We run museums and exhibition halls, and want a wheeled reception and guide robot with a touchscreen that greets visitors and leads them from exhibit to exhibit.
We own the robots and repair them ourselves.

1. Quantity: 150 a year. Price aim: 9,000 euro each, with tooling spread over three years.
2. It leads groups at 0.8 m/s and works six hours between charges.
3. At most 550 mm wide and deep, 1,200 mm high and 36 kg. It must turn round in a passage of 650 mm.
4. Floors are smooth and level, with sills up to 8 mm.
5. From full speed it stops within 350 mm. It stops before any drop of 60 mm or more, driving either way. Routes pass glass showcases. If it touches something low in front, it must stop.
6. If its power fails on a ramp of 1 in 12, it may roll no faster than 0.2 m/s.
7. An emergency stop halts all motion. Releasing it must start nothing.
8. A push of 30 N at 1 m height must not tip it over.
9. Our visitor software runs on a 10.1 inch Android panel: picture 222 x 126 mm, case 236 x 146 x 22 mm, VESA 75 mount, used landscape. Its centre must sit 650 to 850 mm above the floor.
10. It should greet people: show a changing expression, look 50 degrees to either side, and gesture.
11. Visitors pull at whatever sticks out: 80 N at its outer end must break nothing. Driven parts may press on a person with at most 25 N at their outer ends.
12. It charges at our docks: two sprung contacts 37 mm above the floor and 44 mm apart, 29.4 V, 3 A, with a 38 kHz infrared beacon on the centre line, 62 mm up.
13. Our technicians change battery and drive wheels with hand tools, without opening the upper body.
14. No screws or cables show from the front.

**Design reasoning**

Three needs pull against each other: a small footprint, a screen at 650 to 850 mm, and a push of 30 N at 1 m. So the heavy things go low. The pieces add up to 34.3 kg, with four steel blocks low in the base among them, and I estimate 0.7 kg for the cables: 35 kg in all, with the centre of mass at most 290 mm up.

**Six wheels on the floor**

Two driven wheels at the rear and a castor in front would be simplest. But a 165 mm wheel puts the axle at least 85 mm ahead of the rear face. In a base about 450 mm deep the front then swings at 365 mm, which needs a 730 mm passage. With the axle in the middle, a rounded square of 476 x 444 mm turns within about 545 mm. That layout needs castors at both ends, so I place four at 152 mm to each side and 153 mm fore and aft.

Six rigid wheels would lift the tyres off over any hollow. I therefore spring the driven wheels, 9.5 mm down and 8.5 mm up. Each hub motor sits on a milled aluminium carrier that slides on two hardened, ground 10 mm posts, 100 mm apart, in long ball bushes. The posts let the carrier slide, so the motor's 5 N m is held across the two 55 mm bushes, with 5/(2 x 0.055) = 45 N at their ends. The tyre's 104 N, 40 mm outside the posts, adds 4.2 N m, or about 40 N at the same ends. The bushes are rated at 588 N.

The spring force is a compromise. Four springs of 38 N, plus 55 N of wheels and carriers, put 207 N on the tyres. At 35 kg that leaves 136 N on the castors, which hold the body level up to 136 x 0.137 = 19 N m. Braking at 1.25 m/s² asks 35 x 1.25 x 0.29 = 13 N m, and a friction of 44/207 = 0.21. So 6 N m stay in hand, or 4 N m without the steel blocks; stiffer springs would take from that and let the robot nod at a lighter push.

The motors give 2 x 5/0.0825 = 121 N. For an 8 mm sill, the front castors' 68 N on a 20 mm radius ask about 91 N, plus some load transfer. At 0.8 m/s the wheels turn at 93 rpm; the motors are rated to 180.

Hub motors have no holding brake. Spring-applied brakes would hold on a ramp, but add cost and a wearing part to each wheel. Instead two relays drop the windings onto resistors when the driver loses its supply. The robot creeps, which the brief allows when power fails, but not after an emergency stop: point 7 brings the brakes back.

**Seeing the floor, the glass and the stairs**

A lidar on top would miss shins and low benches. I put it in an 18 mm gap between base and torso, about 195 mm up, hanging head down from the torso floor. It looks round the front and both front corners. Glass is invisible to it, so three ultrasonic pairs look forward from the base, one from the chest and two to the rear.

Four infrared sensors look out and down through the same gap. Their spots lie 610 mm from the axle and 440 mm beyond the nearest castor's contact.

For contact, three flaps hang at the front on steel pins 88 mm up. Their feet stand about 8 mm ahead of the base's seam. Each holds a microswitch in and releases it when hit, then lands on a bent lip of the chassis plate. A bought pressure-sensitive edge would also cover the corners, but a microswitch is cheaper for the operator to replace. Point 5 overturns that choice.

**Frame and skins at 150 a year**

The chassis plate is 4 mm steel, laser-cut and bent, since it takes threads and bumper blows and its mass lies low. Pillars and guide posts carry a 3 mm aluminium deck. A steel hat section lifts the torso floor over the lidar's scan. Four 16 mm square aluminium bars rise from there to 790 mm. As separate cantilevers they would see 30 N x 0.79 m / 4 = 5.9 N m each, or at most 13 MPa across a 5.5 mm hole. Their cross holes set every height, so one drilling jig replaces a welding fixture.

The price aim decides the skins. Injection tools for torso shells 700 mm tall cannot be carried by 450 robots. I vacuum-form skirt, base cover, shells and belly panels in 3 mm ABS over one-sided tools, and rout the openings. That asks for draft, generous corners and no bosses, so printed nylon blocks with threaded inserts are bonded inside. Only the two arm halves and the head's back are moulded, because they need ribs and bosses; both arms use the same two mouldings. Small shaped pieces are sintered nylon, which needs no tools.

The front shell is screwed from inside, the rear shell from its flanks and top.

**Arms and head that people pull**

An arm straight on a servo's horn would put every pull into the servo's bearing and leave no way for a light's lead. So each joint has its own hollow shaft in two ball bearings, driven 1:1 by gears of 40 teeth, module 1.5. An arm of about 0.4 kg, balanced about 80 mm from its axis, asks 0.3 N m; the drive is rated at 1.5. At the 3.2 N m stall the teeth carry 107 N, about 23 MPa in the 8 mm wide mesh with its acetal gear. The 1:1 ratio also limits what a visitor feels: 3.2/0.217 = 15 N at the arm's tip and 3.2/0.153 = 21 N at the head's edge.

A hardened 5 mm pin in an arc slot forms each hard stop. A pull of 80 N at the arm's tip puts 80 x 217/23.5 = 740 N on it, about 350 MPa in bending. The same pull sideways loads the shoulder bearings with 17.4 N m / 38 mm = 460 N.

The face could be a second display. I use 124 blue LEDs behind one smoked pane: one board, no second computer.

**Power and the stop circuit**

A 24 V, 15 Ah pack lies between the wheels on a tray that comes off downward. The stop button has two contacts. One cuts the servos at once and releases the wheel relay a second later; the other makes the wheel driver brake meanwhile. Only a separate reset button restores power. The base's cables rise in one trunk behind the lidar, and the light and face leads pass through the hollow shafts.

**Assembly and service**

Castors, pillars, wheels, steel blocks and boards go onto the chassis plate, then the bumpers, set at the bench. The deck closes the base against the springs. Torso frame, joints, screen and shells follow, then head and battery; the skirt's two halves slide on, and the screw caps go on last. Four screws from below release the battery. Ten release the skirt, two of them under caps, and bare the motor plugs, sonars and bumpers. With the battery out, the motor screws are in reach and a wheel drops out through its slot.

**Check against the brief**

1. Price: not costed; pieces, assembly and the tooling's share over 450 robots have to be added up against the 9,000 euro. Formed skins, printed small pieces, folded sheet and bought drives serve it.
2. Speed: 0.8 m/s, met with a clear way ahead; near people, point 5 may ask for less. Running time: 360 Wh / 50 W = 7.2 h on the estimated draw. The brakes under point 7 need current to stay open; with the added sensors they may take 360 Wh / 6 h - 50 W = 10 W at most, to be checked. All this is for a new pack: at 80% of its capacity, the usual end of its life, 288 Wh / 50 W = 5.8 h misses the six hours. Either a larger pack has to be worked out, or you would have to replace packs earlier, which is still to be asked of you.
3. Size: met, 476 wide (483 over the caps on the skirt's two flank screws), about 452 deep over the bumpers and 1,074 high. A raised arm stays within that width and depth. Mass: estimated at 35 kg with the steel under point 8, to be weighed; whatever points 2, 5, 7 and 11 still add beyond 36 kg must come off the steel. Turning: met, about 545 mm, or 590 mm with an arm raised.
4. Sill of 8 mm: met by calculation on a dry floor; the tyres' own climb asks a friction of about 0.5. This is no robot for rough ground.
5. Stopping: 0.8²/2.5 + 0.8 x 0.05 s = 0.30 m, met. Drops: met for an edge across the path, seen 440 mm ahead both ways; missed for a hole narrower than the 420 mm between two spots; two more sensors at each end must watch the tracks of castors and tyres. Their places have to be worked out: between the front pair's holders and the lidar's bracket only 22 mm is free, and a holder takes 60 mm. Glass: sonars fitted, to be tested. Contact: met over the middle 330 mm, missed at the outer 70 mm on each side. The flaps only signal; their 8 mm stroke does not absorb a stop from speed. A soft pressure-sensitive edge round the whole front must replace them; its depth, at most (650 - 545)/2 = 52 mm if the robot is still to turn in the passage, and a safe speed near people, have to be worked out and tested.
6. Ramp: about 0.15 m/s estimated for 30 kg, so 0.15 x 35/30 = 0.18 m/s at 35 kg, to be tested with warm motors, whose higher resistance lets it roll faster. If that passes 0.2 m/s, the brakes under point 7 must hold it here too.
7. Emergency stop: met by the circuit for wheels and restart on a level floor; missed on a ramp, where the robot creeps on. Each driven wheel needs a spring-applied brake, gentle enough not to tip it at full speed. Its place and its torque have to be worked out: on a ramp of 1 in 12 each must hold at least 343/12 x 0.0825/2 = 1.2 N m. A raised arm may sink once its servo is dead: to be tested.
8. Tipping: the body first leans until the wheels reach their lower stop, then 343 N x 0.117 m = 40 N at 1 m tips it. Met on the estimated centre of mass, to be tested. Four steel blocks of 40 x 40 x 42 mm, 2.1 kg in all, stand on the chassis plate beside the battery; without them 323 x 0.117 = 38 N would tip it. It starts to nod at about 19 N, or 16 N without the steel, the price of sprung wheels.
9. Screen: met, centre at 742 mm.
10. Head: met, 60 degrees each way; the arms swing from 30 back to 90 forward. How the face reads is to be tested.
11. Pull: the stops hold by calculation; the arm's plastic hub, the 3 mm plate that carries the shoulder and the head's nylon mount are to be tested. Not shown for the drives: between the stops a pull turns the servo backwards, and if it held, the acetal teeth would see 23 x 17.4/3.2 = 125 MPa and break. What the servo's gears and these teeth can take has to be worked out, and must lie above the load at which the arm lets go. Missed for a level pull on a free-standing robot: 80 N at the arm or head tips it over first. Both need couplings that let go, leads included, at about 30 N at their outer ends; how a loose head is caught has to be worked out. Pressing force: met, 21 N at most.
12. Dock: met in position, with the contacts 37 mm up and 44 mm apart and the 38 kHz receiver on the centre line, 62 mm up; the charging line is laid out for 29.4 V and 3 A, behind a 5 A fuse.
13. Service: met, with the robot raised or laid down. The power board, however, is reached only with the shells off.
14. Front view: met, no cable shows and no screw faces the front. Bare, the low screw heads on the flanks would stand about 2 mm out in profile, and a standing visitor would see two on the torso's top. Eight white nylon caps, each held by a dab of silicone, hide them.

The model that follows does not yet show the changes under points 5, 7 and 11. All of them must be built in and tested before a robot goes among your visitors.

design.py (build123d, millimetres) builds the pieces and their assembly, and ends with product, the parts list, where each made piece names the folder of its shop programs. Its other words: bodies: what moves as one, the first standing still; joins: how the copies of a body hold; joints: a tree, each at 0 in the pose drawn; stops: copies that meet at the end of a range; couples: gears, screws, belts and cables; followers: pushed along until they touch; rolls: how it runs on the floor; springs: their two ends; cables: drawn only; order: each copy with the way it comes from, and how far; show: about six seconds of the product at work; along: threaded on before the wire is fixed; yearly: how many are made in a year; spec: the ratings, loads, sizes and flows of such a product; drives: what moves each axis; tools: tool points with their payload. Part 1 of 4:

FILE: design.py
"""Reception and guide robot: two hub motors between four castors, two swinging arms and a turning head. The front is -y, its left hand +x."""

import functools
import math
from bisect import bisect
from itertools import accumulate

from build123d import *


SIDES = (1, -1)  # left, right
WALL = 3  # of the formed shells
DRAFT = 1  # of ribs and bosses in the mouldings
GLUE = 0.15  # bond line
PILOT_PLAY, PRESS = 0.1, 0.03
CLEAR = {2: 2.4, 3: 3.4, 4: 4.5, 5: 5.5, 6: 6.6, 8: 9}  # clearance holes
CLINCH_HOLE = {3: 4.2, 4: 5.4, 5: 6.4}
PILOT = {2.2: 1.7, 2.9: 2.3, 3.5: 2.8}  # for thread-forming screws
INSERT_HOLE, INSERT_L = 5.6, 8  # for M4 heat-set inserts with a 6.3 knurl
SKIN_HOLE, SKIRT_PLAY = 5.5, 0.2  # in the ABS skins, round the shoulders of their screws; under the heads on the skirt, whose deep-drawn wall scatters

# Skirt and base cover: a full rounded square in plan
BASE_FULL = 3.8  # fullness of the plan: 2 is an ellipse, 6 nearly a square
BASE_HALF, BASE_DEPTH = 238, 222  # at the seam
SKIRT_FOOT, SEAM_Z, COVER_TOP, SEAM_GAP = 21, 138, 185, 0.6
SKIRT_DRAFT, COVER_DRAFT = 2.5, 9
SKIRT_ROUND, COVER_ROUND = 10, 5
NOTCH_TOP = 72  # of the openings for the bumpers and the dock block
TONGUE_Z, TONGUE_FRONT, TONGUE_T = 120, -30, 4  # the skirt parts on its flanks, where a tongue lines its halves up
EAR_HALF, EAR_LOW, EAR_TOP, EAR_X, EAR_TONGUE = 60, 176, 229, 236, 5  # side covers
EAR_SCREW_X, EAR_SCREW_Y = 210, 30
COVER_SCREWS = [(x, y) for x in (-95, 95) for y in (-120, 178)] + [(s * EAR_SCREW_X, t * EAR_SCREW_Y) for s in SIDES for t in SIDES]

# Torso: rows of z, half width, depth in front, depth behind and fullness
TORSO = [(160, 233, 214, 214, 3.9), (350, 203, 190, 186, 4.0), (540, 178, 166, 158, 4.2), (730, 158, 142, 130, 4.5), (920, 143, 118, 102, 4.8)]
TORSO_FOOT, TORSO_TOP, TORSO_DRAFT = 203, 905, 3
CROWN_R, CROWN_SHIFT, CROWN_BLEND = 440, 14, 20  # the arched top is a ball, centred past the parting for draft
PAST, PARTING_GAP = 24, 0.6  # the forming tools run on past the parting
FRONT_LEAN, REAR_LEAN = 7, 8.5
SCREEN_W, SCREEN_H, SCREEN_Y, SCREEN_Z, SCREEN_LEDGE = 222, 126, -125, 742, 2
SCREEN_FLARE = (20, 35, 42)  # sides, sill and brow of its recess
SLOT_W, SLOT_H, SLOT_Y, SLOT_Z, SLOT_LEDGE = 166, 34, -154, 606, 3  # depth camera
MIC_PORTS, MIC_Z = [(0, 4), (18, 3)], 838  # x and diameter
BELLY_W, BELLY_LOW, BELLY_TOP, BELLY_R, BELLY_GAP = 250, 223, 479, 10, 0.6
BELLY_MID = (BELLY_LOW + BELLY_TOP) / 2
LINER_T, LINER_LAP, LINER_NOTCH = 4, 12, 50  # behind the belly panels
PANEL_W, PANEL_H, PANEL_Y, PANEL_Z, PANEL_LEDGE = 176, 196, 127, 660, 2  # rear service opening
JOINT_HOLE = 50  # round the shoulders and the neck
SONAR_CAN, SONAR_PITCH, SONAR_HOLE, SONAR_Z, SONAR_X, CHEST_SONAR_Z = 16, 26, 17, 108, 169, 549
REAR_SONAR_X = 85

# Head
HEAD_Z, HEAD_HALF, HEAD_HIGH, HEAD_FRONT, HEAD_SPLIT = 1002, 153, 72, -45, -29
HEAD_DEPTH, HEAD_WALL = 92, 2.5  # behind the split
FACE_HALF, FACE_HIGH, FACE_T, FACE_LEDGE = 148, 68, 2, 5
DOT_D, DOT_X, DOT_Z = 5, 6, 7  # the dots and their pitches
MASK_T, CELL_DEEP, CELL_RIM, PEG_PLAY, WEB_T = 2, 7, 2, 0.8, 0.9  # behind the pane
EYE_X, EYE_Z, EYE_ROWS = 72, 2.5, (4, 6, 8, 8, 8, 8, 6, 4)
MOUTH_Z, MOUTH_ROWS = -30, ((4.5,), (3.5, 4.5), (0.5, 1.5, 2.5, 3.5), (0.5, 1.5, 2.5))  # columns to each side, from the top row down
EYE_DOTS = [(s * EYE_X + (k - (n - 1) / 2) * DOT_X, EYE_Z + (3.5 - row) * DOT_Z) for s in SIDES for row, n in enumerate(EYE_ROWS) for k in range(n)]
MOUTH_DOTS = [(c * DOT_X, MOUTH_Z - row * DOT_Z) for row, half in enumerate(MOUTH_ROWS) for c in sorted(s * h for s in SIDES for h in half)]
HEAD_SCREWS = [(-131, 0), (131, 0), (0, 54), (-62, -50), (62, -50)]  # from behind
FACE_BOARD_Y, FACE_PLUG = -33, (101, 0)
FACE_BOARD_HALF = [(38, -57), (38, -32), (100, -32), (120, -20), (120, 20), (100, 36)]
FACE_BOARD_SCREWS = [(s * 112, t * 12) for s in SIDES for t in SIDES]
MOUNT_Y, MOUNT_T, MOUNT_SCREWS = 18, 5, [(s * 25, -44) for s in SIDES]
NECK_HOLE, NECK_HOLE_DEPTH = 38.5, 20
NECK_D, NECK_FOOT_D, NECK_FOOT_Z, NECK_TOP = 38, 55, 908, 928

# Arms: drawn with x fore and aft, y along the arm and z outward from the middle of the light band
SHOULDER_Z, ARM_X, HUB_X, HUB_D = 798, 194, 165, 66
ARM_OUTLINE = [(0, 62), (35, 45), (50, 0), (48, -60), (40, -130), (29, -185), (17, -209), (0, -217)]
ARM_CREST = -50  # where the arm is thickest
BAND_T, BAND_W, ARM_OUT, ARM_IN, ARM_WALL = 8, 5, 22, 15, 3
ARM_SCREWS = [(-33, -32), (33, -32), (-26, -110), (26, -110), (0, -190)]
ARM_RIB, ARM_RIB_GAP, ARM_HUB_FLOOR = (7, 8.2), 20, 3.5  # the rib under the LED tape, set in from the outline
ARM_LEAD_HOLE, FLANGE_RING_T = 12, 1.5
TAPE_W, TAPE_LEDS, TAPE_PITCH = 5, 18, 16

# Chassis and running gear
CHASSIS_Z, CHASSIS_T, CHASSIS_INSET = 49, 4, 16
CHASSIS_TOP = CHASSIS_Z + CHASSIS_T
DECK_Z, DECK_T, DECK_INSET = 159, 3, 14
DECK_TOP = DECK_Z + DECK_T
WHEEL_D, WHEEL_W, WHEEL_X, MOTOR_FACE, MOTOR_PCD, MOTOR_PILOT = 165, 45, 170, 28, 36, 20  # 6.5 inch hub motor
AXLE_Z = WHEEL_D / 2
CARRIER_L, CARRIER_H, CARRIER_T, CARRIER_UNDER = 128, 60, 25, 20  # it reaches so far under the axle
CARRIER_TOP = AXLE_Z - CARRIER_UNDER + CARRIER_H
POST_X, POST_Y, POST_D, POST_HEAD, POST_HOLE = WHEEL_X - MOTOR_FACE - CARRIER_T / 2, 50, 10, 16, 11
BUSH_D, BUSH_L, BUSH_SHOULDER = 19, 55, 4  # linear ball bush LM10LUU
WHEEL_RISE, WHEEL_DROP = 8.5, AXLE_Z - CARRIER_UNDER - CHASSIS_TOP
POSTS = [(s * POST_X, t * POST_Y) for s in SIDES for t in SIDES]
PILLARS, PILLAR_D = [(s * x, y) for s in SIDES for x, y in ((125, -110), (210, 0), (125, 188))], 14
SKIRT_POSTS = [(s * x, t * y) for t in (-1, 1) for s in SIDES for x, y in ((210, 25), (206, 115))]  # four for each half
WHEEL_SPRING = dict(wire=1.5, outer=20, active_coils=8, free_length=74, fitted_length=DECK_Z - CARRIER_TOP)
CASTOR_X, CASTOR_Y, CASTOR_D, CASTOR_W, CASTOR_TRAIL, CASTOR_WELL = 152, 153, 40, 40, 16, 88
CASTORS = [(s * CASTOR_X, t * CASTOR_Y, heading) for t, headings in ((-1, (-45, -135)), (1, (-90, -90))) for s, heading in zip(SIDES, headings)]
BATTERY_W, BATTERY_L, BATTERY_H, STRAP_T, STRAP_W, STRAP_REACH = 140, 180, 75, 1.5, 44, 94
PAD_T, PAD_SQUEEZE, TRAY_HALF = 4, 2, 80
STRAP_SCREWS, TRAY_SCREWS = ([(s * 85, t * y) for s in SIDES for t in SIDES] for y in (12, 70))
DRIVER_AT, DRIVER_L, DRIVER_W, DRIVER_H = (0, 130), 126, 64, 30
DRIVER_SCREWS = [(s * 57, t * 24) for s in SIDES for t in SIDES]
DRIVER_PORTS = {name: ((k - 3) * 14, 0) for k, name in enumerate(("right motor", "left motor", "right encoder", "link", "stop", "power", "left encoder"))}
DOCK_HALF, DOCK_Y, DOCK_WALL, CONTACT_X, CONTACT_Z, CONTACT_D, JACK_X, JACK_Z = 49, 218, 3, 22, 37, 20, 34, 62
DOCK_SCREWS = [(s * 42, 190) for s in SIDES]
TRUNK, TRUNK_HOLE = (70, 102), 30
BALLAST_W, BALLAST_H, BALLAST_SCREWS = 40, 42, [(10, t * 10) for t in SIDES]  # steel blocks beside the battery, clear of the motors' screws
BALLASTS = [Location((s * 94, t * 46, 0), (0, 0, 90 - 90 * s)) for s in SIDES for t in SIDES]

# Bumpers, in a flap's own frame: x along the skirt, y inward
FLAP_EDGES, FLAP_GAP, FLAP_ROUND = (57, 166), 1, 4
FLAP_TOP = NOTCH_TOP - FLAP_GAP
FLAP_LEAD, FLAP_BACK = (8.5, 2), 3  # foot and top stand so far ahead of the seam, which is the base's widest line; the rim ends behind it
FLAP_PIN_Y, FLAP_PIN_Z, FLAP_PIN_L, FLAP_SWING = 9.5, 88, 50, 7  # the pin lies above the whole face
KNUCKLE_R, KNUCKLE_HALF, FLAP_EAR, FLAP_PAD, FLAP_PAD_Z = 4.5, 20, 6, 0, 55
CHASSIS_EDGE, LIP_Y, LIP_HALF, LIP_LOW, FLAP_RIB = 22, 13, 20, 26, 4  # the steel lip on which a flap lands
FLAP_SPRING_AT, FLAP_SEAT, FLAP_SEAT_T, SWITCH_AT = (-11, 62), 11.5, 3.5, (9, 13, 71)  # the switch hangs under this point
TRIP_AT, TRIP_L, HOOK_W, HOOK_Y, HOOK_Z = (3, 67), 9.5, 7, (24.5, 29.5), (58, 61.5)  # the screw that holds the switch's lever in, and the hook that carries it
PIN_PLAY, PIN_SCREW_L, PIN_SCREW_X = 0.3, 6.5, FLAP_PIN_L / 2 + 1.3  # the pin lies between a blind ear and a screw across its hole
FLAP_SPRING = dict(wire=0.7, outer=9.5, active_coils=5, free_length=17, fitted_length=FLAP_SEAT - FLAP_PAD)
BRACKET_HALF, BRACKET_Y, BRACKET_FOOT, BUMPER_SCREWS = 28.5, (17, 21.5), 4, [(s * 24, 32) for s in SIDES]
SONAR_BOARD_Y, HOLDER_Y, HOLDER_FOOT, HOLDER_HEEL, HOLDER_W, HOLDER_WINDOW = 13.5, 25, 4, 40, 30, (20, 22)
CORNER_SONAR_BACK = 2  # the corner pairs lie deeper in their holes, so that the skirt pulls straight off
SONAR_SCREWS, HOLDER_SCREWS = [(s * 20.5, s * 8) for s in SIDES], [(s * 9, 35) for s in SIDES]

# Boards, each about its own middle
BOARD_T, BOARD_R, BOARD_LIFT, STANDOFF_L = 1.6, 3, 8, 10
POWER_AT, POWER_L, POWER_W = (0, -45), 164, 140  # on the torso floor, behind the belly panels
POWER_SCREWS = [(10, 46), (-14, -46.5), *((s * 76, y) for s in SIDES for y in (-64, -14, 64))]
POWER_PORTS = {"battery": (-62, 58), "switch": (-55, 33), "driver": (-72, 8), "brake": (-74, -43), "stop": (-62, -62), "reset": (-48, -62), "halt": (-37, -62), "dock": (-25, 63), "jack": (-7, 63),
               "torso": (17, 58), "base": (37, 58), "computer": (50, 58), "screen": (62, 58), **{f"servo {k + 1}": (62, -16 - 23 * k) for k in range(3)}}
NODE_L, NODE_W, BASE_NODE_AT, TORSO_NODE_AT = 112, 56, (0, -128), (0, 52)
NODE_SCREWS = [(s * 51, t * 23) for s in SIDES for t in SIDES]
BASE_PORTS = {**{name: ((k - 2.5) * 12, -22) for k, name in enumerate(("sonar 3", "bumper 3", "sonar 1", "bumper 1", "bumper 2", "sonar 2"))},
              "sonar 5": (-34, 22), "link": (-17, 22), "beacon": (17, 22), "sonar 4": (34, 22), "bus": (48, 0)}
NODE_PORTS = {"light 2": (-34, -22), "cliff 2": (-14, -22), "sonar": (0, -22), "cliff 1": (14, -22), "light 1": (34, -22),
              "cliff 4": (-38, 22), "face": (-17, 22), "link": (17, 22), "cliff 3": (38, 22), "bus": (48, 0), "fan": (-48, 0)}
BRAKE_AT, BRAKE_W, BRAKE_L, BRAKE_CHANNEL = (-106, 124), 66, 86, 15.5  # on the chassis plate, beside the wheel driver
BRAKE_SCREWS = [(s * 28, t * 38) for s in SIDES for t in SIDES]
BRAKE_PORTS = {**{f"{hand} {side}": (s * BRAKE_CHANNEL, y) for hand, s in zip(("left", "right"), SIDES) for side, y in (("motor", -15), ("driver", -27))}, "coils": (-16, 37)}

# Torso frame
RISER_T, RISER_HALF, RISER_FRONT, RISER_REAR, RISER_FOOT = 3, 125, -75, 135, 26
FLOOR_Z, FLOOR_T, FLOOR_INSET = 206, 3, 6
FLOOR_TOP = FLOOR_Z + FLOOR_T
RISER_SCREWS = [(s * 100, y) for s in SIDES for y in (RISER_FRONT - 17, RISER_REAR + 17)]
FLOOR_SCREWS, FLOOR_VENT = [(s * 90, t * 50) for s in SIDES for t in SIDES], (70, [(-20, 70)])
LIDAR_Y, LIDAR_D, LIDAR_H, LIDAR_WINDOW, LIDAR_PLUG = -163, 76, 41, 18, 22  # it hangs head down, with its window in the gap
LIDAR_SEAT, LIDAR_SCREWS, LIDAR_FEET = COVER_TOP + 1 + LIDAR_H, [(s * 20, t * 20) for s in SIDES for t in SIDES], [(s * 58, LIDAR_Y) for s in SIDES]
# Four cliff sensors look out and down through the lidar gap. Their spots lie 211 to each side and 610 from the axle: outside all wheels, and 440 beyond the castors at least.
CLIFF_X, CLIFF_Y, CLIFF_Z, CLIFF_DIP, CLIFF_TOE = 124, 164, 212, 25, 11
CLIFF_BODY, CLIFF_W, CLIFF_EAR, CLIFF_SCREWS = (25, 21, 13), 35, 2, [(s * 15, 0) for s in SIDES]
CLIFF_NOTCH, CLIFF_HEEL, CLIFF_FEET = -17.5, -29, [(s * 24, -22.5) for s in SIDES]  # behind the lenses
UPRIGHT_W, UPRIGHT_X, UPRIGHT_Y, UPRIGHT_TOP, FOOT_SCREWS = 16, 109, 50, 790, [(s * 4, s * 4) for s in SIDES]
UPRIGHTS = [(s * UPRIGHT_X, t * UPRIGHT_Y) for s in SIDES for t in SIDES]
FRAME_IN, FRAME_OUT = UPRIGHT_X - UPRIGHT_W / 2, UPRIGHT_X + UPRIGHT_W / 2
PLATE_T, LEG_HALF = 2.5, 62  # shelf and brackets
SHELF_TOP = CHEST_SONAR_Z - SONAR_Z + CHASSIS_TOP
SHELF_SCREW_Z = SHELF_TOP - 19
COMPUTER_Y, COMPUTER_L, COMPUTER_W, COMPUTER_H, VESA = -31, 124, 96, 42, 75  # VESA 75
COMPUTER_PORTS = {"camera": (48, -36), "screen": (-48, -36), "lidar": (48, 36), "power": (30, 36), "link": (10, 36)}
CAMERA_BACK, CAMERA_L, CAMERA_H, CAMERA_D, CAMERA_SCREW_X = -108, 165, 30, 36, 24
CAMERA_LENSES, LENS_HOLE, BAFFLE_T, BAFFLE_RISE = [(-38, 0), (12, 0), (38, 0)], 11, 6, 1  # projector, colour and infrared lens
CAMERA_FEET = [(s * 24, CAMERA_BACK + 17) for s in SIDES]
TOUCH_W, TOUCH_H, TOUCH_T, GASKET_T, GASKET_SQUEEZE, MIC_PAD_T = 236, 146, 22, 2.7, 1.3, 2
TOUCH_PORTS = {"power": (60, -61), "network": (-48, -61), "left": (25, -61), "right": (-25, -61), "microphone": (0, 61)}
SCREEN_SCREWS_Z, PANEL_SCREWS_Z, YOKE_SCREWS_Z = (655, 696), (606, 696), (724, 778)
PANEL_GAP, STOP_AT, ROCKER_AT, RESET_AT, FAN_AT, FAN_PITCH, SPEAKER_PITCH = 0.8, (0, 70), (-62, 70), (62, 70), (0, 13), 50, 53
SPEAKERS = [(s * 46, -56) for s in SIDES]
TAB_LEVELS, TAB_T, TAB_H, TAB_PITCH, TAB_Y = (262, 552), 3, 44, 24, -12
BLOCK_HALF, BLOCK_FRONT, BLOCK_REAR, BLOCK_INSERT, REAR_SCREW_Y, CROWN_BLOCK_X = 14, -40, 24, -22, 13, 85

# Joints, in a joint's own frame: z outward from the yoke's inner face, x toward the servo
YOKE_T, YOKE_Z, YOKE_LOW = 3, 839, 712
MODULE, TEETH, BACKLASH, GEAR_FACE, GEAR_W, GEAR_HUB = 1.5, 40, 0.15, -13, 8, 56
CENTRES = MODULE * TEETH
STOP_PIN_R, STOP_PIN_D, STOP_PIN_L, OVERRUN = 23.5, 5, 20, 2
ARM_RANGE, HEAD_RANGE = (-30, 90), (-60, 60)
SHOULDER = dict(shaft=12, hollow=6, bearing=21, width=5, ring=14.8, lip=18.4, spigot=25, housing=40, screws=16, span=43, groove=11.5, clip=1)  # two 6801
NECK = dict(shaft=20, hollow=12, bearing=32, width=7, ring=23.8, lip=29, spigot=36, housing=50, screws=21.5, span=45, groove=19, clip=1.2)  # two 6804
HOUSING_SCREWS, HOUSING_LIP, CAP_T, SHAFT_END, FLAT = (-90, 0, 90), 2, 2, -24, 1.25
FLANGE_D, FLANGE_T, FLANGE_PCD, FLANGE_Z = 34, 6, 24, 47
COLLAR_SCREW_Z, COLLAR_NECK, COLLAR_FLAT = 20, 48, 23.4
SPINDLE_COLLAR, SPINDLE_TOP, SPINDLE_FLAT, HEAD_BOSS_SCREWS = (28, 888, 900), 966, 10, (946, 958)  # diameter and heights in the robot
SERVO_CASE, SERVO_MID, SERVO_EARS, HORN_TOP, HORN_D, HORN_PCD, HORN_HOLE = (40.4, 20), -10.1, (49.5, 10), 16, 20, 14, 7.5


# ---------------------------------------------------------------- curves and outer bodies

LOW, HIGH = (Align.CENTER, Align.CENTER, Align.MIN), (Align.CENTER, Align.CENTER, Align.MAX)


def tan(degrees):
    return math.tan(math.radians(degrees))


def polar(radius, degrees):
    return radius * math.cos(math.radians(degrees)), radius * math.sin(math.radians(degrees))


def full(value, n):
    return math.copysign(abs(value) ** (2 / n), value)


def spaced(fine, count, inset):
    """Points at even steps along a fine polygon, set in to its left."""
    run = [0, *accumulate((b - a).length for a, b in zip(fine, fine[1:]))]
    points = []
    for k in range(count + 1):
        i = min(bisect(run, s := run[-1] * k / count) - 1, len(fine) - 2)
        way = (fine[i + 1] - fine[i]).normalized()
        points.append(fine[i] + way * (s - run[i]) + Vector(-way.Y, way.X) * inset)
    return points


@functools.cache
def base_plan(inset, z=0):
    """The base's outline at its seam, set in."""
    turns = [math.pi * (0.5 + k / 1000) for k in range(2001)]
    fine = [Vector(BASE_HALF * full(math.cos(t), BASE_FULL), BASE_DEPTH * full(math.sin(t), BASE_FULL), z) for t in turns]
    return Wire([Edge.make_spline(spaced(fine, 48, inset)[:-1], periodic=True, parameters=list(range(49)))])


def base_spot(x, z):
    """A place on the skirt's front: origin on the floor under it, x along the wall and y inward."""
    y = -BASE_DEPTH * (1 - (abs(x) / BASE_HALF) ** BASE_FULL) ** (1 / BASE_FULL)
    slope = BASE_DEPTH / BASE_HALF * (abs(x) * BASE_DEPTH / (BASE_HALF * -y)) ** (BASE_FULL - 1)
    return Location((x, y, 0), (0, 0, math.copysign(math.degrees(math.atan(slope)), x))) * Pos(0, (SEAM_Z - z) * tan(SKIRT_DRAFT), 0)


def skirt_flank(side, z):
    """A place on the parting of the skirt's flank, with y as in the robot and z pointing out."""
    out = Vector(side, 0, -tan(SKIRT_DRAFT)).normalized()
    return Plane((side * (BASE_HALF - (SEAM_Z - z) * tan(SKIRT_DRAFT)), 0, z), Vector(0, 1, 0).cross(out), out).location


@functools.cache
def tub_body(floor, draft, corner, inset):
    """Skirt or base cover as a solid, from its floor to past the seam."""
    way = 1 if floor < SEAM_Z else -1
    with BuildPart() as body:
        levels = (floor + way * inset, SEAM_Z + way * PAST)
        add(Solid.make_loft([base_plan(inset / math.cos(math.radians(draft)) + way * (SEAM_Z - z) * tan(draft), z) for z in levels], ruled=True))
        fillet(body.faces().filter_by(Plane.XY).sort_by(Axis.Z)[0 if way > 0 else -1].edges(), corner - inset)
    return body.part


def skirt_body(inset):
    return tub_body(SKIRT_FOOT, SKIRT_DRAFT, SKIRT_ROUND, inset)


def cover_body(inset):
    return tub_body(COVER_TOP, COVER_DRAFT, COVER_ROUND, inset)


def torso_row(z):
    """Half width, both depths and fullness at any height."""
    weight = lambda row: math.prod((z - other[0]) / (row[0] - other[0]) for other in TORSO if other is not row)
    return [sum(weight(row) * row[k] for row in TORSO) for k in (1, 2, 3, 4)]


def front_y(x, z):
    half, depth, _, n = torso_row(z)
    part = 1
    for _ in range(8):
        part = (1 - (abs(x) / (half - tan(TORSO_DRAFT) * depth * part)) ** n) ** (1 / n)
    return -depth * part


def front_spot(x, z):
    """A place on the torso's front, with z pointing out."""
    across, up = Vector(2, front_y(x + 1, z) - front_y(x - 1, z), 0), Vector(0, front_y(x, z + 1) - front_y(x, z - 1), 2)
    return Plane((x, front_y(x, z), z), across, across.cross(up)).location


def flank_spot(side, z):
    """A place on the parting of the torso's flank, with y as in the robot and z pointing out."""
    lean = (torso_row(z - 1)[0] - torso_row(z + 1)[0]) / 2
    out = Vector(side, 0, lean).normalized()
    return Plane((side * torso_row(z)[0], 0, z), Vector(0, 1, 0).cross(out), out).location


def half_curve(z, half, depth, n):
    turns = [k * math.pi / 2000 for k in range(1, 2000)]
    return [Vector((tan(TORSO_DRAFT) * depth * full(math.sin(t), n) - half) * full(math.cos(t), n), -depth * full(math.sin(t), n), z) for t in turns]


def half_section(z, half, depth, n, inset):
    slope, fine = tan(TORSO_DRAFT), half_curve(z, half, depth, n)
    points = spaced([Vector(-half - slope * PAST, PAST, z), *fine, Vector(half + slope * PAST, PAST, z)], 32, inset * math.hypot(1, tan(FRONT_LEAN)))
    points[0], points[-1] = (Vector(p.X, PAST, z) for p in (points[0], points[-1]))
    return Wire([Edge.make_spline(points, parameters=list(range(33))), Edge.make_line(points[-1], points[0])])


def leaning(y, z, lean):
    """A plane that faces the front and leans back, with x to the robot's left and y up."""
    return Plane((0, y, z), (1, 0, 0), (0, *polar(1, 180 - lean)))


HALF_TURN = Rot(0, 0, 180)  # the rear shell is drawn facing the front, and turned round
SCREEN, SLOT, PANEL = leaning(SCREEN_Y, SCREEN_Z, FRONT_LEAN), leaning(SLOT_Y, SLOT_Z, FRONT_LEAN), leaning(-PANEL_Y, PANEL_Z, REAR_LEAN)


def recess(plane, width, height, corner, flare, inset, depth):
    """What a recess with a flat floor and flared sides, sill and brow takes out of a body."""
    with BuildPart() as pocket:
        for rise in (-inset, depth):
            side, low, top = (rise * tan(a) + inset / math.cos(math.radians(a)) for a in flare)
            with BuildSketch(plane.offset(rise)):
                with Locations((0, (top - low) / 2)):
                    RectangleRounded(width + 2 * side, height + low + top, corner + side)
        loft(ruled=True)
    return pocket.part


@functools.cache
def torso_body(rear, inset):
    """Half of the torso as a solid, set in from the skin."""
    with BuildPart() as above:
        with Locations((0, 0, TORSO_TOP)):
            Box(400, 400, 200)
        with Locations(Location((0, CROWN_SHIFT, TORSO_TOP - CROWN_R), (0, 90, 0))):
            Sphere(CROWN_R - inset, mode=Mode.SUBTRACT)
    with BuildPart() as body:
        add(Solid.make_loft([half_section(z, half, depths[rear], n, inset) for z, half, *depths, n in TORSO]))
        add(above.part, mode=Mode.SUBTRACT)
        fillet([e for e in body.faces().filter_by(GeomType.SPHERE).edges() if e.center().Y < PAST - 1], CROWN_BLEND - inset)
    return body.part


@functools.cache
def shell_body(rear, inset):
    """The same with its recesses; set in by the wall, it is the forming tool."""
    with BuildPart() as body:
        add(torso_body(rear, inset))
        if rear:
            add(recess(PANEL, PANEL_W + 2 * PANEL_LEDGE, PANEL_H + 2 * PANEL_LEDGE, 12, (30, 30, 30), inset, 30), mode=Mode.SUBTRACT)
        else:
            add(recess(SCREEN, SCREEN_W + 2 * SCREEN_LEDGE, SCREEN_H + 2 * SCREEN_LEDGE, 4, SCREEN_FLARE, inset, 30), mode=Mode.SUBTRACT)
        fillet([e for f in body.faces() for w in f.inner_wires() for e in w.edges()], WALL + 2 - inset)
        if not rear:
            add(recess(SLOT, SLOT_W + 2 * SLOT_LEDGE, SLOT_H + 2 * SLOT_LEDGE, SLOT_H / 2 + SLOT_LEDGE - 1, (55, 55, 55), inset, 8), mode=Mode.SUBTRACT)
    return body.part


@functools.cache
def arm_outline(inset):
    points = ARM_OUTLINE[::-1] + [(-x, y) for x, y in ARM_OUTLINE[1:-1]]
    curve = Edge.make_spline([Vector(p) for p in points], periodic=True)
    return spaced([curve @ (k / 1200) for k in range(1201)], 48, inset)[:-1]


def arm_wire(inset, size=1, z=0):
    crest = Vector(0, ARM_CREST)
    return Wire([Edge.make_spline([crest + (p - crest) * size + Vector(0, 0, z) for p in arm_outline(inset)], periodic=True, parameters=list(range(49)))])


@functools.cache
def arm_pillow(height, inset):
    """One side of the arm, from the light band to its crest: a tall dome, pressed flat."""
    turns, way, tall = [math.radians(a) for a in (-11, 0, 11, 22, 33, 44, 55, 65, 75, 84)], math.copysign(1, height), 120
    dome = Solid.make_loft([arm_wire(inset, math.cos(t) ** 0.85, way * tall * math.sin(t) / math.sin(turns[-1])) for t in turns])
    pressed = dome.transform_geometry(Matrix([[1, 0, 0, 0], [0, 1, 0, 0], [0, 0, (abs(height) - inset) / tall, way * BAND_T / 2]]))
    return pressed.split(Plane((0, 0, way * BAND_T / 2), z_dir=(0, 0, way)))


@functools.cache
def head_dome(inset):
    """The back of the head, about the middle of the face."""
    turns = [math.radians(a) for a in (5, 15, 25, 35, 45, 55, 65, 75, 85)]
    size = lambda t: math.cos(t) / math.cos(turns[0])
    back = lambda t: HEAD_SPLIT + (HEAD_DEPTH - inset) * (math.sin(t) - math.sin(turns[0])) / (math.sin(turns[-1]) - math.sin(turns[0]))
    return Solid.make_loft([Wire([Edge.make_ellipse((HEAD_HALF - inset) * size(t), (HEAD_HIGH - inset) * size(t), Plane.XZ.offset(-back(t)))]) for t in turns])


# ---------------------------------------------------------------- places that several pieces share

DOWN, TO_FRONT, TO_REAR = Rot(180, 0, 0), Rot(90, 0, 0), Rot(-90, 0, 0)  # what a part's z is turned to
FLAP_MID = (SKIRT_FOOT + NOTCH_TOP) / 2
FLAPS = [base_spot(x, FLAP_MID) for x in (0, sum(FLAP_EDGES) / 2, -sum(FLAP_EDGES) / 2)]
BASE_HOLDERS = [turn * base_spot(x, SONAR_Z) * Pos(0, CORNER_SONAR_BACK if abs(x) == SONAR_X else 0, CHASSIS_TOP)
                for turn, xs in ((Pos(), (0, SONAR_X, -SONAR_X)), (HALF_TURN, (-REAR_SONAR_X, REAR_SONAR_X))) for x in xs]
HOLDERS = BASE_HOLDERS + [Pos(0, front_y(0, CHEST_SONAR_Z), SHELF_TOP)]
SONAR_RISE = SONAR_Z - CHASSIS_TOP
TONGUES = [skirt_flank(s, TONGUE_Z) for s in SIDES]
SEAM_SCREWS = [at * Pos(0, REAR_SCREW_Y, SKIRT_PLAY) for at in TONGUES]
CLIFFS = [Location((s * CLIFF_X, t * CLIFF_Y, 0), (0, 0, 90 - 90 * t - s * t * CLIFF_TOE)) for t in (-1, 1) for s in SIDES]  # in plan, each looking along its y
CLIFF_EYE = Pos(0, 0, CLIFF_Z - FLOOR_TOP) * Rot(-90 - CLIFF_DIP, 0, 0)  # the sensor's face, seen from its holder
WHEELS = [Plane((s * WHEEL_X, 0, AXLE_Z), (0, s, 0), (s, 0, 0)).location for s in SIDES]
ARMS = [Plane((s * ARM_X, 0, SHOULDER_Z), (0, s, 0), (s, 0, 0)).location for s in SIDES]
JOINTS = [Plane((s * FRAME_OUT, 0, SHOULDER_Z), (0, 0, -1), (s, 0, 0)).location for s in SIDES] + [Plane((0, 0, YOKE_Z), (0, 1, 0), (0, 0, 1)).location]
JOINT_SIZES = (SHOULDER, SHOULDER, NECK)
JOINT_ARCS = ((-ARM_RANGE[1], -ARM_RANGE[0]), ARM_RANGE, HEAD_RANGE)  # about each joint's own z
SERVOS = [joint * Pos(CENTRES, 0, 0) * Rot(0, 0, 90) * DOWN for joint in JOINTS]
SERVO_HOLES = [(SERVO_MID + s * SERVO_EARS[0] / 2, t * SERVO_EARS[1] / 2) for s in SIDES for t in SIDES]
HEAD = Pos(0, 0, HEAD_Z)
TOUCH = SCREEN.location * Pos(0, 0, -WALL - GASKET_T)  # the screen's glass
BACK = HALF_TURN * PANEL.location * Pos(0, 0, -WALL - PANEL_GAP)  # the rear panel's outer face
MICROPHONE = front_spot(0, MIC_Z) * Pos(0, 0, -WALL - GLUE)
BLOCKS = [flank_spot(s, z) for z in TAB_LEVELS for s in SIDES]
CROWN_BLOCKS = [Pos(0, 0, TORSO_TOP - CROWN_R) * Rot(0, s * math.degrees(math.asin(CROWN_BLOCK_X / CROWN_R)), 0) * Pos(0, 0, CROWN_R) for s in SIDES]
BLOCK_SEAT = Pos(0, REAR_SCREW_Y, -REAR_SCREW_Y * tan(TORSO_DRAFT)) * Rot(-TORSO_DRAFT, 0, 0)  # where a rear screw's head bears
CROWN_SEAT = Pos(0, -CROWN_SHIFT, -CROWN_R) * Rot(-math.degrees(math.asin((REAR_SCREW_Y + CROWN_SHIFT) / CROWN_R)), 0, 0) * Pos(0, 0, CROWN_R)
REAR_SCREWS = [at * BLOCK_SEAT for at in BLOCKS] + [at * CROWN_SEAT for at in CROWN_BLOCKS]
INSERT_SUNK = WALL + 1
TAB_SCREWS = [at * Pos(0, TAB_Y, BLOCK_INSERT) * TO_REAR for at in BLOCKS]
TAB_Z = [at.position.Z for at in TAB_SCREWS[::2]]
TAB_SCREWS_Z = [z + s * TAB_PITCH / 2 for z in TAB_Z for s in SIDES]
UPRIGHT_THREADS = sorted({*TAB_SCREWS_Z, *SCREEN_SCREWS_Z, *PANEL_SCREWS_Z, *YOKE_SCREWS_Z})  # these holes set the height of all that the frame carries


def square(pitch, x=0, y=0):
    return [(x + s * pitch / 2, y + t * pitch / 2) for s in SIDES for t in SIDES]


def moved(points, to):
    return [(x + to[0], y + to[1]) for x, y in points]


def in_plan(places, points):
    return [tuple((at * Pos(*p)).position)[:2] for at in places for p in points]


def on_upright(x, y, z, out):
    """A screw's seat beside an upright: its head points along x, toward out."""
    return Location((x, y, z), (0, 90 * out, 0))


CHASSIS_M4 = [*in_plan(BASE_HOLDERS, HOLDER_SCREWS), *in_plan(FLAPS, BUMPER_SCREWS), *SKIRT_POSTS, *TRAY_SCREWS, *moved(DRIVER_SCREWS, DRIVER_AT)]  # tapped
BOARD_POSTS = moved(NODE_SCREWS, BASE_NODE_AT) + moved(BRAKE_SCREWS, BRAKE_AT)  # tapped M3
BALLAST_FEET = in_plan(BALLASTS, BALLAST_SCREWS)
FLOOR_NUTS = LIDAR_FEET + in_plan(CLIFFS, CLIFF_FEET)
SHELF_NUTS = [*in_plan(HOLDERS[-1:], HOLDER_SCREWS), *CAMERA_FEET]
UPRIGHT_FEET = [p for at in UPRIGHTS for p in moved(FOOT_SCREWS, at)]
SPEAKER_SCREWS = [p for at in SPEAKERS for p in square(SPEAKER_PITCH, *at)]


# ---------------------------------------------------------------- features that many pieces share


def holes(*patterns):
    """A sketch of round holes: each pattern is a diameter and its places."""
    with BuildSketch() as sketch:
        for d, points in patterns:
            with Locations(*points):
                Circle(d / 2)
    return sketch.sketch


def folded(plane, middle, thickness):
    """The section of a bent sheet along its middle line; the inside radius is one thickness."""
    with BuildSketch(plane) as section:
        with BuildLine():
            FilletPolyline(*middle, radius=1.5 * thickness)
        trace(line_width=thickness)
    return section.sketch


def rounded(plane, corners, radius):
    with BuildSketch(plane) as sketch:
        with BuildLine():
            FilletPolyline(*corners, radius=radius, close=True)
        make_face()
    return sketch.sketch


def turned(*profile):
    """A solid of revolution about z from (radius, z) corners."""
    with BuildPart() as part:
        with BuildSketch(Plane.XZ):
            with BuildLine():
                Polyline(*profile, close=True)
            make_face()
        revolve(axis=Axis.Z)
    return part.part


def wheel_slots(half_length=AXLE_Z + 1, inner=WHEEL_X - MOTOR_FACE - 1):
    """At their full size a wheel comes off its carrier and drops out through them."""
    outer = WHEEL_X + WHEEL_W / 2 + 4.5
    with BuildSketch() as slots:
        with Locations(*[(s * (inner + outer) / 2, 0) for s in SIDES]):
            RectangleRounded(outer - inner, 2 * half_length, 7)
    return slots.sketch


def grille(radius, pitch=6.5):
    with BuildSketch() as slots:
        for k in range(-int(radius // pitch), int(radius // pitch) + 1):
            with Locations((0, k * pitch)):
                SlotOverall(2 * math.sqrt(radius**2 - (k * pitch) ** 2), 3)
    return slots.sketch




def make_chassis_plate():
    """Three lips are bent down at its front: a bumper that is hit lands on one of them."""
    t = CHASSIS_T
    lip = [(CHASSIS_EDGE + t, t / 2), (LIP_Y + t / 2, t / 2), (LIP_Y + t / 2, LIP_LOW - CHASSIS_Z)]
    with BuildPart() as plate:
        with BuildSketch():
            add(Face(base_plan(CHASSIS_INSET)))
            with Locations(*[at * Pos(0, CHASSIS_EDGE) for at in FLAPS]):  # room for the bumper flaps
                Rectangle(260, 60, align=(Align.CENTER, Align.MAX), mode=Mode.SUBTRACT)
            add(wheel_slots(), mode=Mode.SUBTRACT)
            RectangleRounded(BATTERY_W + 3, BATTERY_L + 10, 2, mode=Mode.SUBTRACT)  # the battery comes in from below, with its strap
            RectangleRounded(2 * STRAP_REACH + 4, STRAP_W + 4, 2, mode=Mode.SUBTRACT)
            add(holes((CLEAR[8], [c[:2] for c in CASTORS]), (CLEAR[6], PILLARS + POSTS + BALLAST_FEET), (4.2, DOCK_SCREWS), (4, CHASSIS_M4), (3, BOARD_POSTS)), mode=Mode.SUBTRACT)
        extrude(amount=t)
        for at in FLAPS:
            extrude(folded(Plane(at * Plane.YZ.location), lip, t), amount=LIP_HALF, both=True)
    return plate.part


def make_deck():
    with BuildPart() as deck:
        with BuildSketch():
            add(Face(base_plan(DECK_INSET)))
            add(wheel_slots(51, WHEEL_X - WHEEL_W / 2 - 4.5), mode=Mode.SUBTRACT)
            add(holes((CLEAR[6], PILLARS + POSTS), (CLINCH_HOLE[5], RISER_SCREWS), (CLINCH_HOLE[4], COVER_SCREWS), (TRUNK_HOLE, [TRUNK])), mode=Mode.SUBTRACT)
            with Locations((-12, 100)):  # warm air from the wheel driver rises here
                with GridLocations(12, 0, 9, 1):
                    SlotOverall(44, 6, rotation=90, mode=Mode.SUBTRACT)
        extrude(amount=DECK_T)
    return deck.part


PILLAR_L, ROD_THREAD, EDGE = DECK_Z - CHASSIS_TOP, 15, 0.5
POST_STEP, POST_RELIEF = CARRIER_TOP + WHEEL_RISE - CHASSIS_TOP, (2, 0.3)  # the relief's width and depth, for the grinding wheel


def tapped_rod(outside):
    """A rod between chassis plate and deck, tapped M6 at both ends."""
    with BuildPart() as rod:
        add(turned((0, 0), *outside, (0, PILLAR_L)))
        with Locations(DOWN, Pos(0, 0, PILLAR_L)):
            Cylinder(3, ROD_THREAD, align=HIGH, mode=Mode.SUBTRACT)
            Cylinder(2.5, ROD_THREAD + 3, align=HIGH, mode=Mode.SUBTRACT)
    return rod.part


def make_pillar():
    r = PILLAR_D / 2
    return tapped_rod([(r - EDGE, 0), (r, EDGE), (r, PILLAR_L - EDGE), (r - EDGE, PILLAR_L)])


def make_guide_post():
    """A ball bush runs on its thin end, which is hardened and ground to h6; the step is the upper stop, and guides the spring.
    Its screws are tightened with the carrier on, which lines the two posts up."""
    r, head, (wide, deep) = POST_D / 2, POST_HEAD / 2, POST_RELIEF
    return tapped_rod([(r - EDGE, 0), (r, EDGE), (r, POST_STEP - wide), (r - deep, POST_STEP - wide), (r - deep, POST_STEP), (head, POST_STEP), (head, PILLAR_L - EDGE), (head - EDGE, PILLAR_L)])


MOTOR_SCREWS = [polar(MOTOR_PCD / 2, 45 + 90 * k) for k in range(4)]


def make_wheel_carrier():
    """Flat bar 60 x 25; the hub motor's flange bears on z = 0. The bushes go in from below, up to a shoulder."""
    with BuildPart() as carrier:
        with Locations((0, CARRIER_H / 2 - CARRIER_UNDER)):
            Box(CARRIER_L, CARRIER_H, CARRIER_T, align=HIGH)
        CounterSinkHole(MOTOR_PILOT / 2, MOTOR_PILOT / 2 + EDGE, counter_sink_angle=90)
        with Locations(*MOTOR_SCREWS):
            Hole(CLEAR[6] / 2)
        with Locations(*[Pos(s * POST_Y, -CARRIER_UNDER, -CARRIER_T / 2) * TO_FRONT for s in SIDES]):
            CounterSinkHole(BUSH_D / 2, BUSH_D / 2 + EDGE, CARRIER_H - BUSH_SHOULDER, 90)  # H7
            Hole(POST_HOLE / 2)
    return carrier.part


def coil(wire, outer, fitted_length, **_):
    return turned((outer / 2 - wire, 0), (outer / 2, 0), (outer / 2, fitted_length), (outer / 2 - wire, fitted_length))


def make_wheel_spring():
    return coil(**WHEEL_SPRING)


def make_flap_spring():
    return coil(**FLAP_SPRING)


def make_ballast_block():
    """Cut from square bar; drawn on the left, with its threads toward the wheel, where the battery tray leaves room for the screws."""
    with BuildPart() as block:
        Box(BALLAST_W, BALLAST_W, BALLAST_H, align=LOW)
        extrude(holes((6, BALLAST_SCREWS)), amount=ROD_THREAD, mode=Mode.SUBTRACT)  # M6
    return block.part


def make_battery_tray():
    """Closes the chassis plate from below. With it off, the battery's plug and the motors' screws are in reach."""
    end, t = BATTERY_L / 2 + 2 + STRAP_T / 2, STRAP_T
    with BuildPart() as tray:
        extrude(folded(Plane.YZ, [(-end, 20), (-end, t / 2), (end, t / 2), (end, 20)], t), amount=BATTERY_W / 2, both=True)
        with BuildSketch():
            RectangleRounded(2 * STRAP_REACH, 2 * TRAY_HALF, 4)
            add(holes((CLINCH_HOLE[4], STRAP_SCREWS), (CLEAR[4], TRAY_SCREWS)), mode=Mode.SUBTRACT)
        extrude(amount=t)
    return tray.part


def make_battery_strap():
    t = STRAP_T
    side, top = BATTERY_W / 2 + 0.5 + t / 2, BATTERY_H + PAD_T + t / 2
    with BuildPart() as strap:
        extrude(folded(Plane.XZ, [(-STRAP_REACH, t / 2), (-side, t / 2), (-side, top), (side, top), (side, t / 2), (STRAP_REACH, t / 2)], t), amount=STRAP_W / 2, both=True)
        extrude(holes((CLEAR[4], STRAP_SCREWS)), amount=t, mode=Mode.SUBTRACT)
    return strap.part


def make_battery_pad():
    """Foam, squeezed a third by the strap."""
    with BuildPart() as pad:
        with BuildSketch():
            RectangleRounded(BATTERY_W - 16, STRAP_W - 4, 3)
        extrude(amount=PAD_T + PAD_SQUEEZE)
    return pad.part


def make_riser():
    """A hat section that lifts the torso over the lidar's scan; its feet stand on z = 0."""
    t, top = RISER_T, FLOOR_Z - DECK_TOP - RISER_T / 2
    front, rear = RISER_FRONT + t / 2, RISER_REAR - t / 2
    with BuildPart() as riser:
        extrude(folded(Plane.YZ, [(RISER_FRONT - RISER_FOOT, t / 2), (front, t / 2), (front, top), (rear, top), (rear, t / 2), (RISER_REAR + RISER_FOOT, t / 2)], t), amount=RISER_HALF, both=True)
        extrude(holes((CLEAR[5], RISER_SCREWS), (CLINCH_HOLE[5], FLOOR_SCREWS), (UPRIGHT_W + 5, UPRIGHTS), (TRUNK_HOLE + 10, [TRUNK]), FLOOR_VENT), amount=top + t, mode=Mode.SUBTRACT)
    return riser.part


def make_dock_block():
    """Fills the notch in the skirt's back, and carries the two contacts, the jack and the receiver for the dock's beacon."""
    with BuildPart() as block:
        with Locations((0, DOCK_Y - DOCK_WALL / 2, SKIRT_FOOT)):
            Box(2 * DOCK_HALF, DOCK_WALL, NOTCH_TOP - 1 - SKIRT_FOOT, align=LOW)
        with Locations((0, DOCK_Y - 8, SKIRT_FOOT)):
            Box(2 * DOCK_HALF, 16, WALL, align=LOW)
        fillet(block.edges().filter_by(Axis.X).group_by(Axis.Y)[-1].sort_by(Axis.Z)[0], 2)
        for x, y in DOCK_SCREWS:
            with Locations((x, (y - 8 + DOCK_Y - 1) / 2, CHASSIS_Z)):
                Box(2 * (DOCK_HALF - abs(x)), DOCK_Y + 7 - y, 16, align=HIGH)
            with Locations((x, y, CHASSIS_Z)):
                Hole(PILOT[3.5] / 2, 12)
        extrude(Plane.XZ.offset(-DOCK_Y) * holes((5.3, [(s * CONTACT_X, CONTACT_Z) for s in SIDES]), (12.3, [(0, JACK_Z), (JACK_X, JACK_Z)])), amount=DOCK_WALL, mode=Mode.SUBTRACT)
    return block.part


CONTACT_HEAD, CONTACT_STUD = 3, 12
CONTACT_PROFILE = [(2, -CONTACT_STUD), (2.5, EDGE - CONTACT_STUD), (2.5, -2.5), (1.9, -2.5), (1.9, 0), (CONTACT_D / 2, 0), (CONTACT_D / 2, CONTACT_HEAD - 1), (CONTACT_D / 2 - 1, CONTACT_HEAD)]


def make_dock_contact():
    """A button with an M5 stud."""
    return turned((0, -CONTACT_STUD), *CONTACT_PROFILE, (0, CONTACT_HEAD))


# ---------------------------------------------------------------- the base's skin


SKIRT_RIM, SKIRT_NOTCHES = CASTOR_Y + CASTOR_WELL / 2, {-1: FLAP_EDGES[1], 1: DOCK_HALF + 1}  # half widths: of the floor's opening, and of those for the flaps and the dock block


def skirt_opening():
    """In plan: wheels, castors and battery all lie inside the rim that is left of the floor."""
    with BuildSketch() as opening:
        RectangleRounded(2 * SKIRT_RIM, 2 * SKIRT_RIM, CASTOR_WELL / 2)
    return opening.sketch


SONAR_EYES = [at * Pos(s * SONAR_PITCH / 2, 0, SONAR_RISE) * TO_FRONT for at in HOLDERS for s in SIDES]
SKIRT_EYES, CHEST_EYES, WELL_TOP = SONAR_EYES[:-2], SONAR_EYES[-2:], SKIRT_FOOT + SKIRT_ROUND
SKIRT_HOLES = [(at, SONAR_HOLE) for at in SKIRT_EYES] + [(at, SKIN_HOLE) for at in [Pos(x, y, SKIRT_FOOT) * DOWN for x, y in SKIRT_POSTS] + SEAM_SCREWS]


def skirt_half(way):
    """With its screws out, each half pulls straight off, and lays open all that stands between chassis plate and deck (way is the sign of y)."""
    with BuildPart() as skirt:
        add(skirt_body(0))
        split(bisect_by=Plane.XY.offset(SEAM_Z), keep=Keep.BOTTOM)
        add(skirt_body(WALL), mode=Mode.SUBTRACT)
        split(bisect_by=Plane((0, way * SEAM_GAP / 2, 0), z_dir=(0, way, 0)))
        Box(2 * SKIRT_NOTCHES[way], 3 * BASE_DEPTH, NOTCH_TOP, align=LOW, mode=Mode.SUBTRACT)
        extrude(skirt_opening(), amount=WELL_TOP, mode=Mode.SUBTRACT)
        for at, d in SKIRT_HOLES:
            with Locations(at):
                Cylinder(d / 2, 20, mode=Mode.SUBTRACT)
    return skirt.part


def make_skirt():
    return skirt_half(-1)


def make_rear_skirt():
    return skirt_half(1)

def make_skirt_tongue():
    """Bonded inside the front half; the rear half slides over its bevel and is screwed to it."""
    face, back = -WALL - GLUE, -WALL - TONGUE_T
    with BuildPart() as tongue:
        with BuildSketch(Plane.YZ):
            Polygon((TONGUE_FRONT, face), (TONGUE_FRONT, back), (BLOCK_REAR + 4, back), (BLOCK_REAR + 4, face - 2), (BLOCK_REAR - 2, face), align=None)
        extrude(amount=BLOCK_HALF, both=True)
        with Locations((0, REAR_SCREW_Y, face)):
            Cylinder(6, INSERT_L + 2, align=HIGH)
            Hole(INSERT_HOLE / 2)
    return tongue.part


def cover_opening():
    with BuildSketch() as opening:
        with Locations((0, (RISER_FRONT + RISER_REAR) / 2)):
            RectangleRounded(2 * RISER_HALF + 6, RISER_REAR - RISER_FRONT + 6, 5)
    return opening.sketch


def make_base_cover():
    with BuildPart() as cover:
        add(cover_body(0))
        split(bisect_by=Plane.XY.offset(SEAM_Z + SEAM_GAP), keep=Keep.TOP)
        add(cover_body(WALL), mode=Mode.SUBTRACT)
        extrude(Plane.XY.offset(COVER_TOP) * (cover_opening() + holes((SKIN_HOLE, COVER_SCREWS))), amount=-WALL - 1, mode=Mode.SUBTRACT)
    return cover.part


def make_side_cover():
    """Closes the lidar gap on the flank; drawn on the left."""
    inner = EAR_SCREW_X - 9
    with BuildPart() as torso_room:
        with BuildSketch(Plane(flank_spot(1, TORSO_FOOT + 12) * Rot(0, 90, 0))):
            with Locations((-0.6, 0)):
                Rectangle(50, 160, align=(Align.MIN, Align.CENTER))
        extrude(amount=50, both=True)
        split(bisect_by=Plane.XY.offset(COVER_TOP + EAR_TONGUE), keep=Keep.TOP)
    with BuildPart() as ear:
        with BuildSketch(Plane.YZ.offset(inner)) as outline:
            with Locations((0, (EAR_LOW + EAR_TOP) / 2)):
                Rectangle(2 * EAR_HALF, EAR_TOP - EAR_LOW)
            fillet(outline.vertices().group_by(Axis.Y)[-1], 36)
            fillet(outline.vertices().group_by(Axis.Y)[0], 8)
        extrude(amount=EAR_X - inner)
        fillet(ear.faces().sort_by(Axis.X)[-1].edges(), 3.5)
        add(torso_room.part, mode=Mode.SUBTRACT)
        with BuildSketch(Plane.XZ):  # lies over the base cover's edge
            Polygon((inner - 1, COVER_TOP), (EAR_X - 8, COVER_TOP), (EAR_X - 4.5, COVER_TOP - 2.5), (EAR_X - 3, EAR_LOW - 1), (inner - 1, EAR_LOW - 1), align=None)
        extrude(amount=EAR_HALF + 1, both=True, mode=Mode.SUBTRACT)
        extrude(Plane.XY.offset(COVER_TOP) * holes((SKIN_HOLE, [(EAR_SCREW_X, t * EAR_SCREW_Y) for t in SIDES])), amount=EAR_TONGUE, mode=Mode.SUBTRACT)
    return ear.part


@functools.cache
def flap_body(inset):
    """The bumpers' face all round the base, as a solid. It leans out toward its foot, so that an upright obstacle meets the lower edge first."""
    lead = lambda z: FLAP_LEAD[0] + (FLAP_LEAD[1] - FLAP_LEAD[0]) * (z - SKIRT_FOOT) / (FLAP_TOP - SKIRT_FOOT)
    with BuildPart() as body:
        add(Solid.make_loft([base_plan(inset - lead(z), z) for z in (SKIRT_FOOT + inset, FLAP_TOP - inset)], ruled=True))
        fillet(body.faces().filter_by(Plane.XY).sort_by(Axis.Z)[0].edges(), FLAP_ROUND - inset)
    return body.part


def landing(z):
    """How far inward a flap reaches at this height, if it is to lie on the chassis's lip at the end of its swing."""
    return FLAP_PIN_Y + (LIP_Y - FLAP_PIN_Y) / math.cos(math.radians(FLAP_SWING)) - (FLAP_PIN_Z - z) * tan(FLAP_SWING)


def flap(at, x0, x1):
    """A shallow shell that hangs on a pin behind the skirt."""
    width, middle, ahead = abs(x1 - x0) - 2 * FLAP_GAP, (x0 + x1) / 2, -2 * FLAP_LEAD[0]
    across = lambda places: [Plane(at * Pos(x, 0, 0) * Plane.YZ.location) for x in places]
    front, rear, rib_top = FLAP_PIN_Y - KNUCKLE_R, FLAP_PIN_Y + KNUCKLE_R, CHASSIS_Z - CHASSIS_T
    (trip_x, trip_z), (near, far), (low, high) = TRIP_AT, HOOK_Y, HOOK_Z
    with BuildPart() as hollow:
        with Locations((middle, -BASE_DEPTH, 0)):
            Box(width - 2 * WALL, 80, FLAP_TOP, align=LOW)
        add(flap_body(WALL), mode=Mode.INTERSECT)
    with BuildPart() as back:
        with Locations(at * Pos(0, FLAP_PAD, FLAP_PAD_Z)):
            Box(2 * (KNUCKLE_HALF + 0.5 + FLAP_EAR), -ahead, FLAP_TOP - FLAP_PAD_Z, align=(Align.CENTER, Align.MAX, Align.MIN))
        with BuildSketch(*across(k * (LIP_HALF - FLAP_RIB) for k in (-1, 0, 1))):
            Polygon((ahead, SKIRT_FOOT), (-FLAP_RIB, SKIRT_FOOT), *[(landing(z), z) for z in (LIP_LOW + 1, rib_top)], (FLAP_PAD - 1, FLAP_PAD_Z + 1), (ahead, FLAP_PAD_Z + 1), align=None)
        extrude(amount=FLAP_RIB / 2, both=True)
        add(flap_body(1), mode=Mode.INTERSECT)
        with BuildSketch(*across(s * (KNUCKLE_HALF + 0.5 + FLAP_EAR / 2) for s in SIDES)):
            Polygon((FLAP_PAD - 1, FLAP_PAD_Z + 3), (FLAP_PIN_Y, FLAP_PAD_Z + 3), (rear, FLAP_TOP - 1), (rear, FLAP_PIN_Z), (front, FLAP_PIN_Z), (front, FLAP_TOP - 1), (FLAP_PAD - 1, FLAP_TOP - 1), align=None)
            with Locations((FLAP_PIN_Y, FLAP_PIN_Z)):
                Circle(KNUCKLE_R)
        extrude(amount=FLAP_EAR / 2, both=True)
        with Locations(at * Pos(PIN_SCREW_X, rear, FLAP_PIN_Z) * TO_REAR):
            Cylinder(3.5, 2 * KNUCKLE_R - 1, align=HIGH)
            Hole(PILOT[2.2] / 2, 2 * KNUCKLE_R)
        with Locations(at * Location((-(FLAP_PIN_L + PIN_PLAY) / 2, FLAP_PIN_Y, FLAP_PIN_Z), (0, 90, 0))):
            Cylinder((3 + PIN_PLAY) / 2, FLAP_PIN_L + FLAP_EAR, align=LOW, mode=Mode.SUBTRACT)
        with BuildSketch(*across([trip_x])):
            Polygon((FLAP_PAD - 1, low), (near, low), (far, high + 1), (far, trip_z + HOOK_W / 2), (near, trip_z + HOOK_W / 2), (near, high + 1), (near - 1, high), (FLAP_PAD - 1, high), align=None)
        extrude(amount=HOOK_W / 2, both=True)
        with Locations(at * Pos(trip_x, far, trip_z) * TO_REAR):
            Hole(PILOT[2.9] / 2, far - near)
    with BuildPart() as piece:
        with Locations((middle, -BASE_DEPTH, 0)):
            Box(width, 80, FLAP_TOP + 1, align=LOW)
        add(flap_body(0), mode=Mode.INTERSECT)
        extrude(Face(base_plan(FLAP_BACK)), amount=FLAP_TOP + 1, dir=(0, 0, 1), mode=Mode.SUBTRACT)
        add(hollow.part, mode=Mode.SUBTRACT)
        add(back.part)
        with Locations(at * Pos(FLAP_SPRING_AT[0], FLAP_PAD + 3, FLAP_SPRING_AT[1]) * TO_REAR):
            Cylinder(3.5, 4, align=HIGH)
            Hole(PILOT[2.9] / 2, 7.6)
    return piece.part


def make_middle_flap():
    return flap(FLAPS[0], -FLAP_EDGES[0], FLAP_EDGES[0])


def make_left_flap():
    return flap(FLAPS[1], *FLAP_EDGES)


def make_right_flap():
    return flap(FLAPS[2], -FLAP_EDGES[1], -FLAP_EDGES[0])


SWITCH_T, SWITCH_PITCH = 6.4, 9.5


def make_bumper_bracket():
    """A bridge that carries a flap's pin, spring, outer stop and switch. The bumper is built and set on it at the bench, and stands on the chassis plate with two screws."""
    slab, top, foot, (front, rear) = SWITCH_AT[2], FLAP_PIN_Z - 4, CHASSIS_TOP + BRACKET_FOOT, BRACKET_Y
    (spring_x, spring_z), (screw_x, screw_y) = FLAP_SPRING_AT, BUMPER_SCREWS[0]
    with BuildPart() as bracket:
        with BuildSketch(*[Plane.YZ.offset(x) for x, _ in BUMPER_SCREWS]):
            Polygon((front, CHASSIS_TOP), (screw_y + 5, CHASSIS_TOP), (screw_y + 5, foot), (screw_y - 4.5, foot), (rear, top), (front, top), align=None)
        extrude(amount=BRACKET_HALF - screw_x, both=True)
        with Locations((0, (front + rear) / 2, slab)):
            Box(2 * BRACKET_HALF, rear - front, top - slab, align=LOW)
        with BuildSketch(Plane.YZ):
            Polygon((FLAP_PIN_Y - 2, slab), (rear, slab), (rear, top), (FLAP_PIN_Y + 3, FLAP_PIN_Z + 3), (FLAP_PIN_Y - 2, FLAP_PIN_Z), align=None)
            with Locations((FLAP_PIN_Y, FLAP_PIN_Z)):
                Circle(KNUCKLE_R)
                Circle((3 + PIN_PLAY) / 2, mode=Mode.SUBTRACT)
        extrude(amount=KNUCKLE_HALF, both=True)
        with BuildSketch(Plane.XZ.offset(-FLAP_SEAT)):  # the spring's seat
            with Locations((spring_x, slab)):
                Rectangle(16, slab - FLAP_PAD_Z, align=(Align.CENTER, Align.MAX))
            with Locations((spring_x, spring_z + 0.5)):
                SlotOverall(4.6, 3.4, rotation=90, mode=Mode.SUBTRACT)
        extrude(amount=-FLAP_SEAT_T)
        extrude(Plane.XY.offset(CHASSIS_TOP) * holes((CLEAR[4], BUMPER_SCREWS)), amount=BRACKET_FOOT, mode=Mode.SUBTRACT)
        with Locations(*[(SWITCH_AT[0] + s * SWITCH_PITCH / 2, SWITCH_AT[1], slab) for s in SIDES]):
            Cylinder(PILOT[2.2] / 2, 7.2, align=LOW, mode=Mode.SUBTRACT)
    return bracket.part
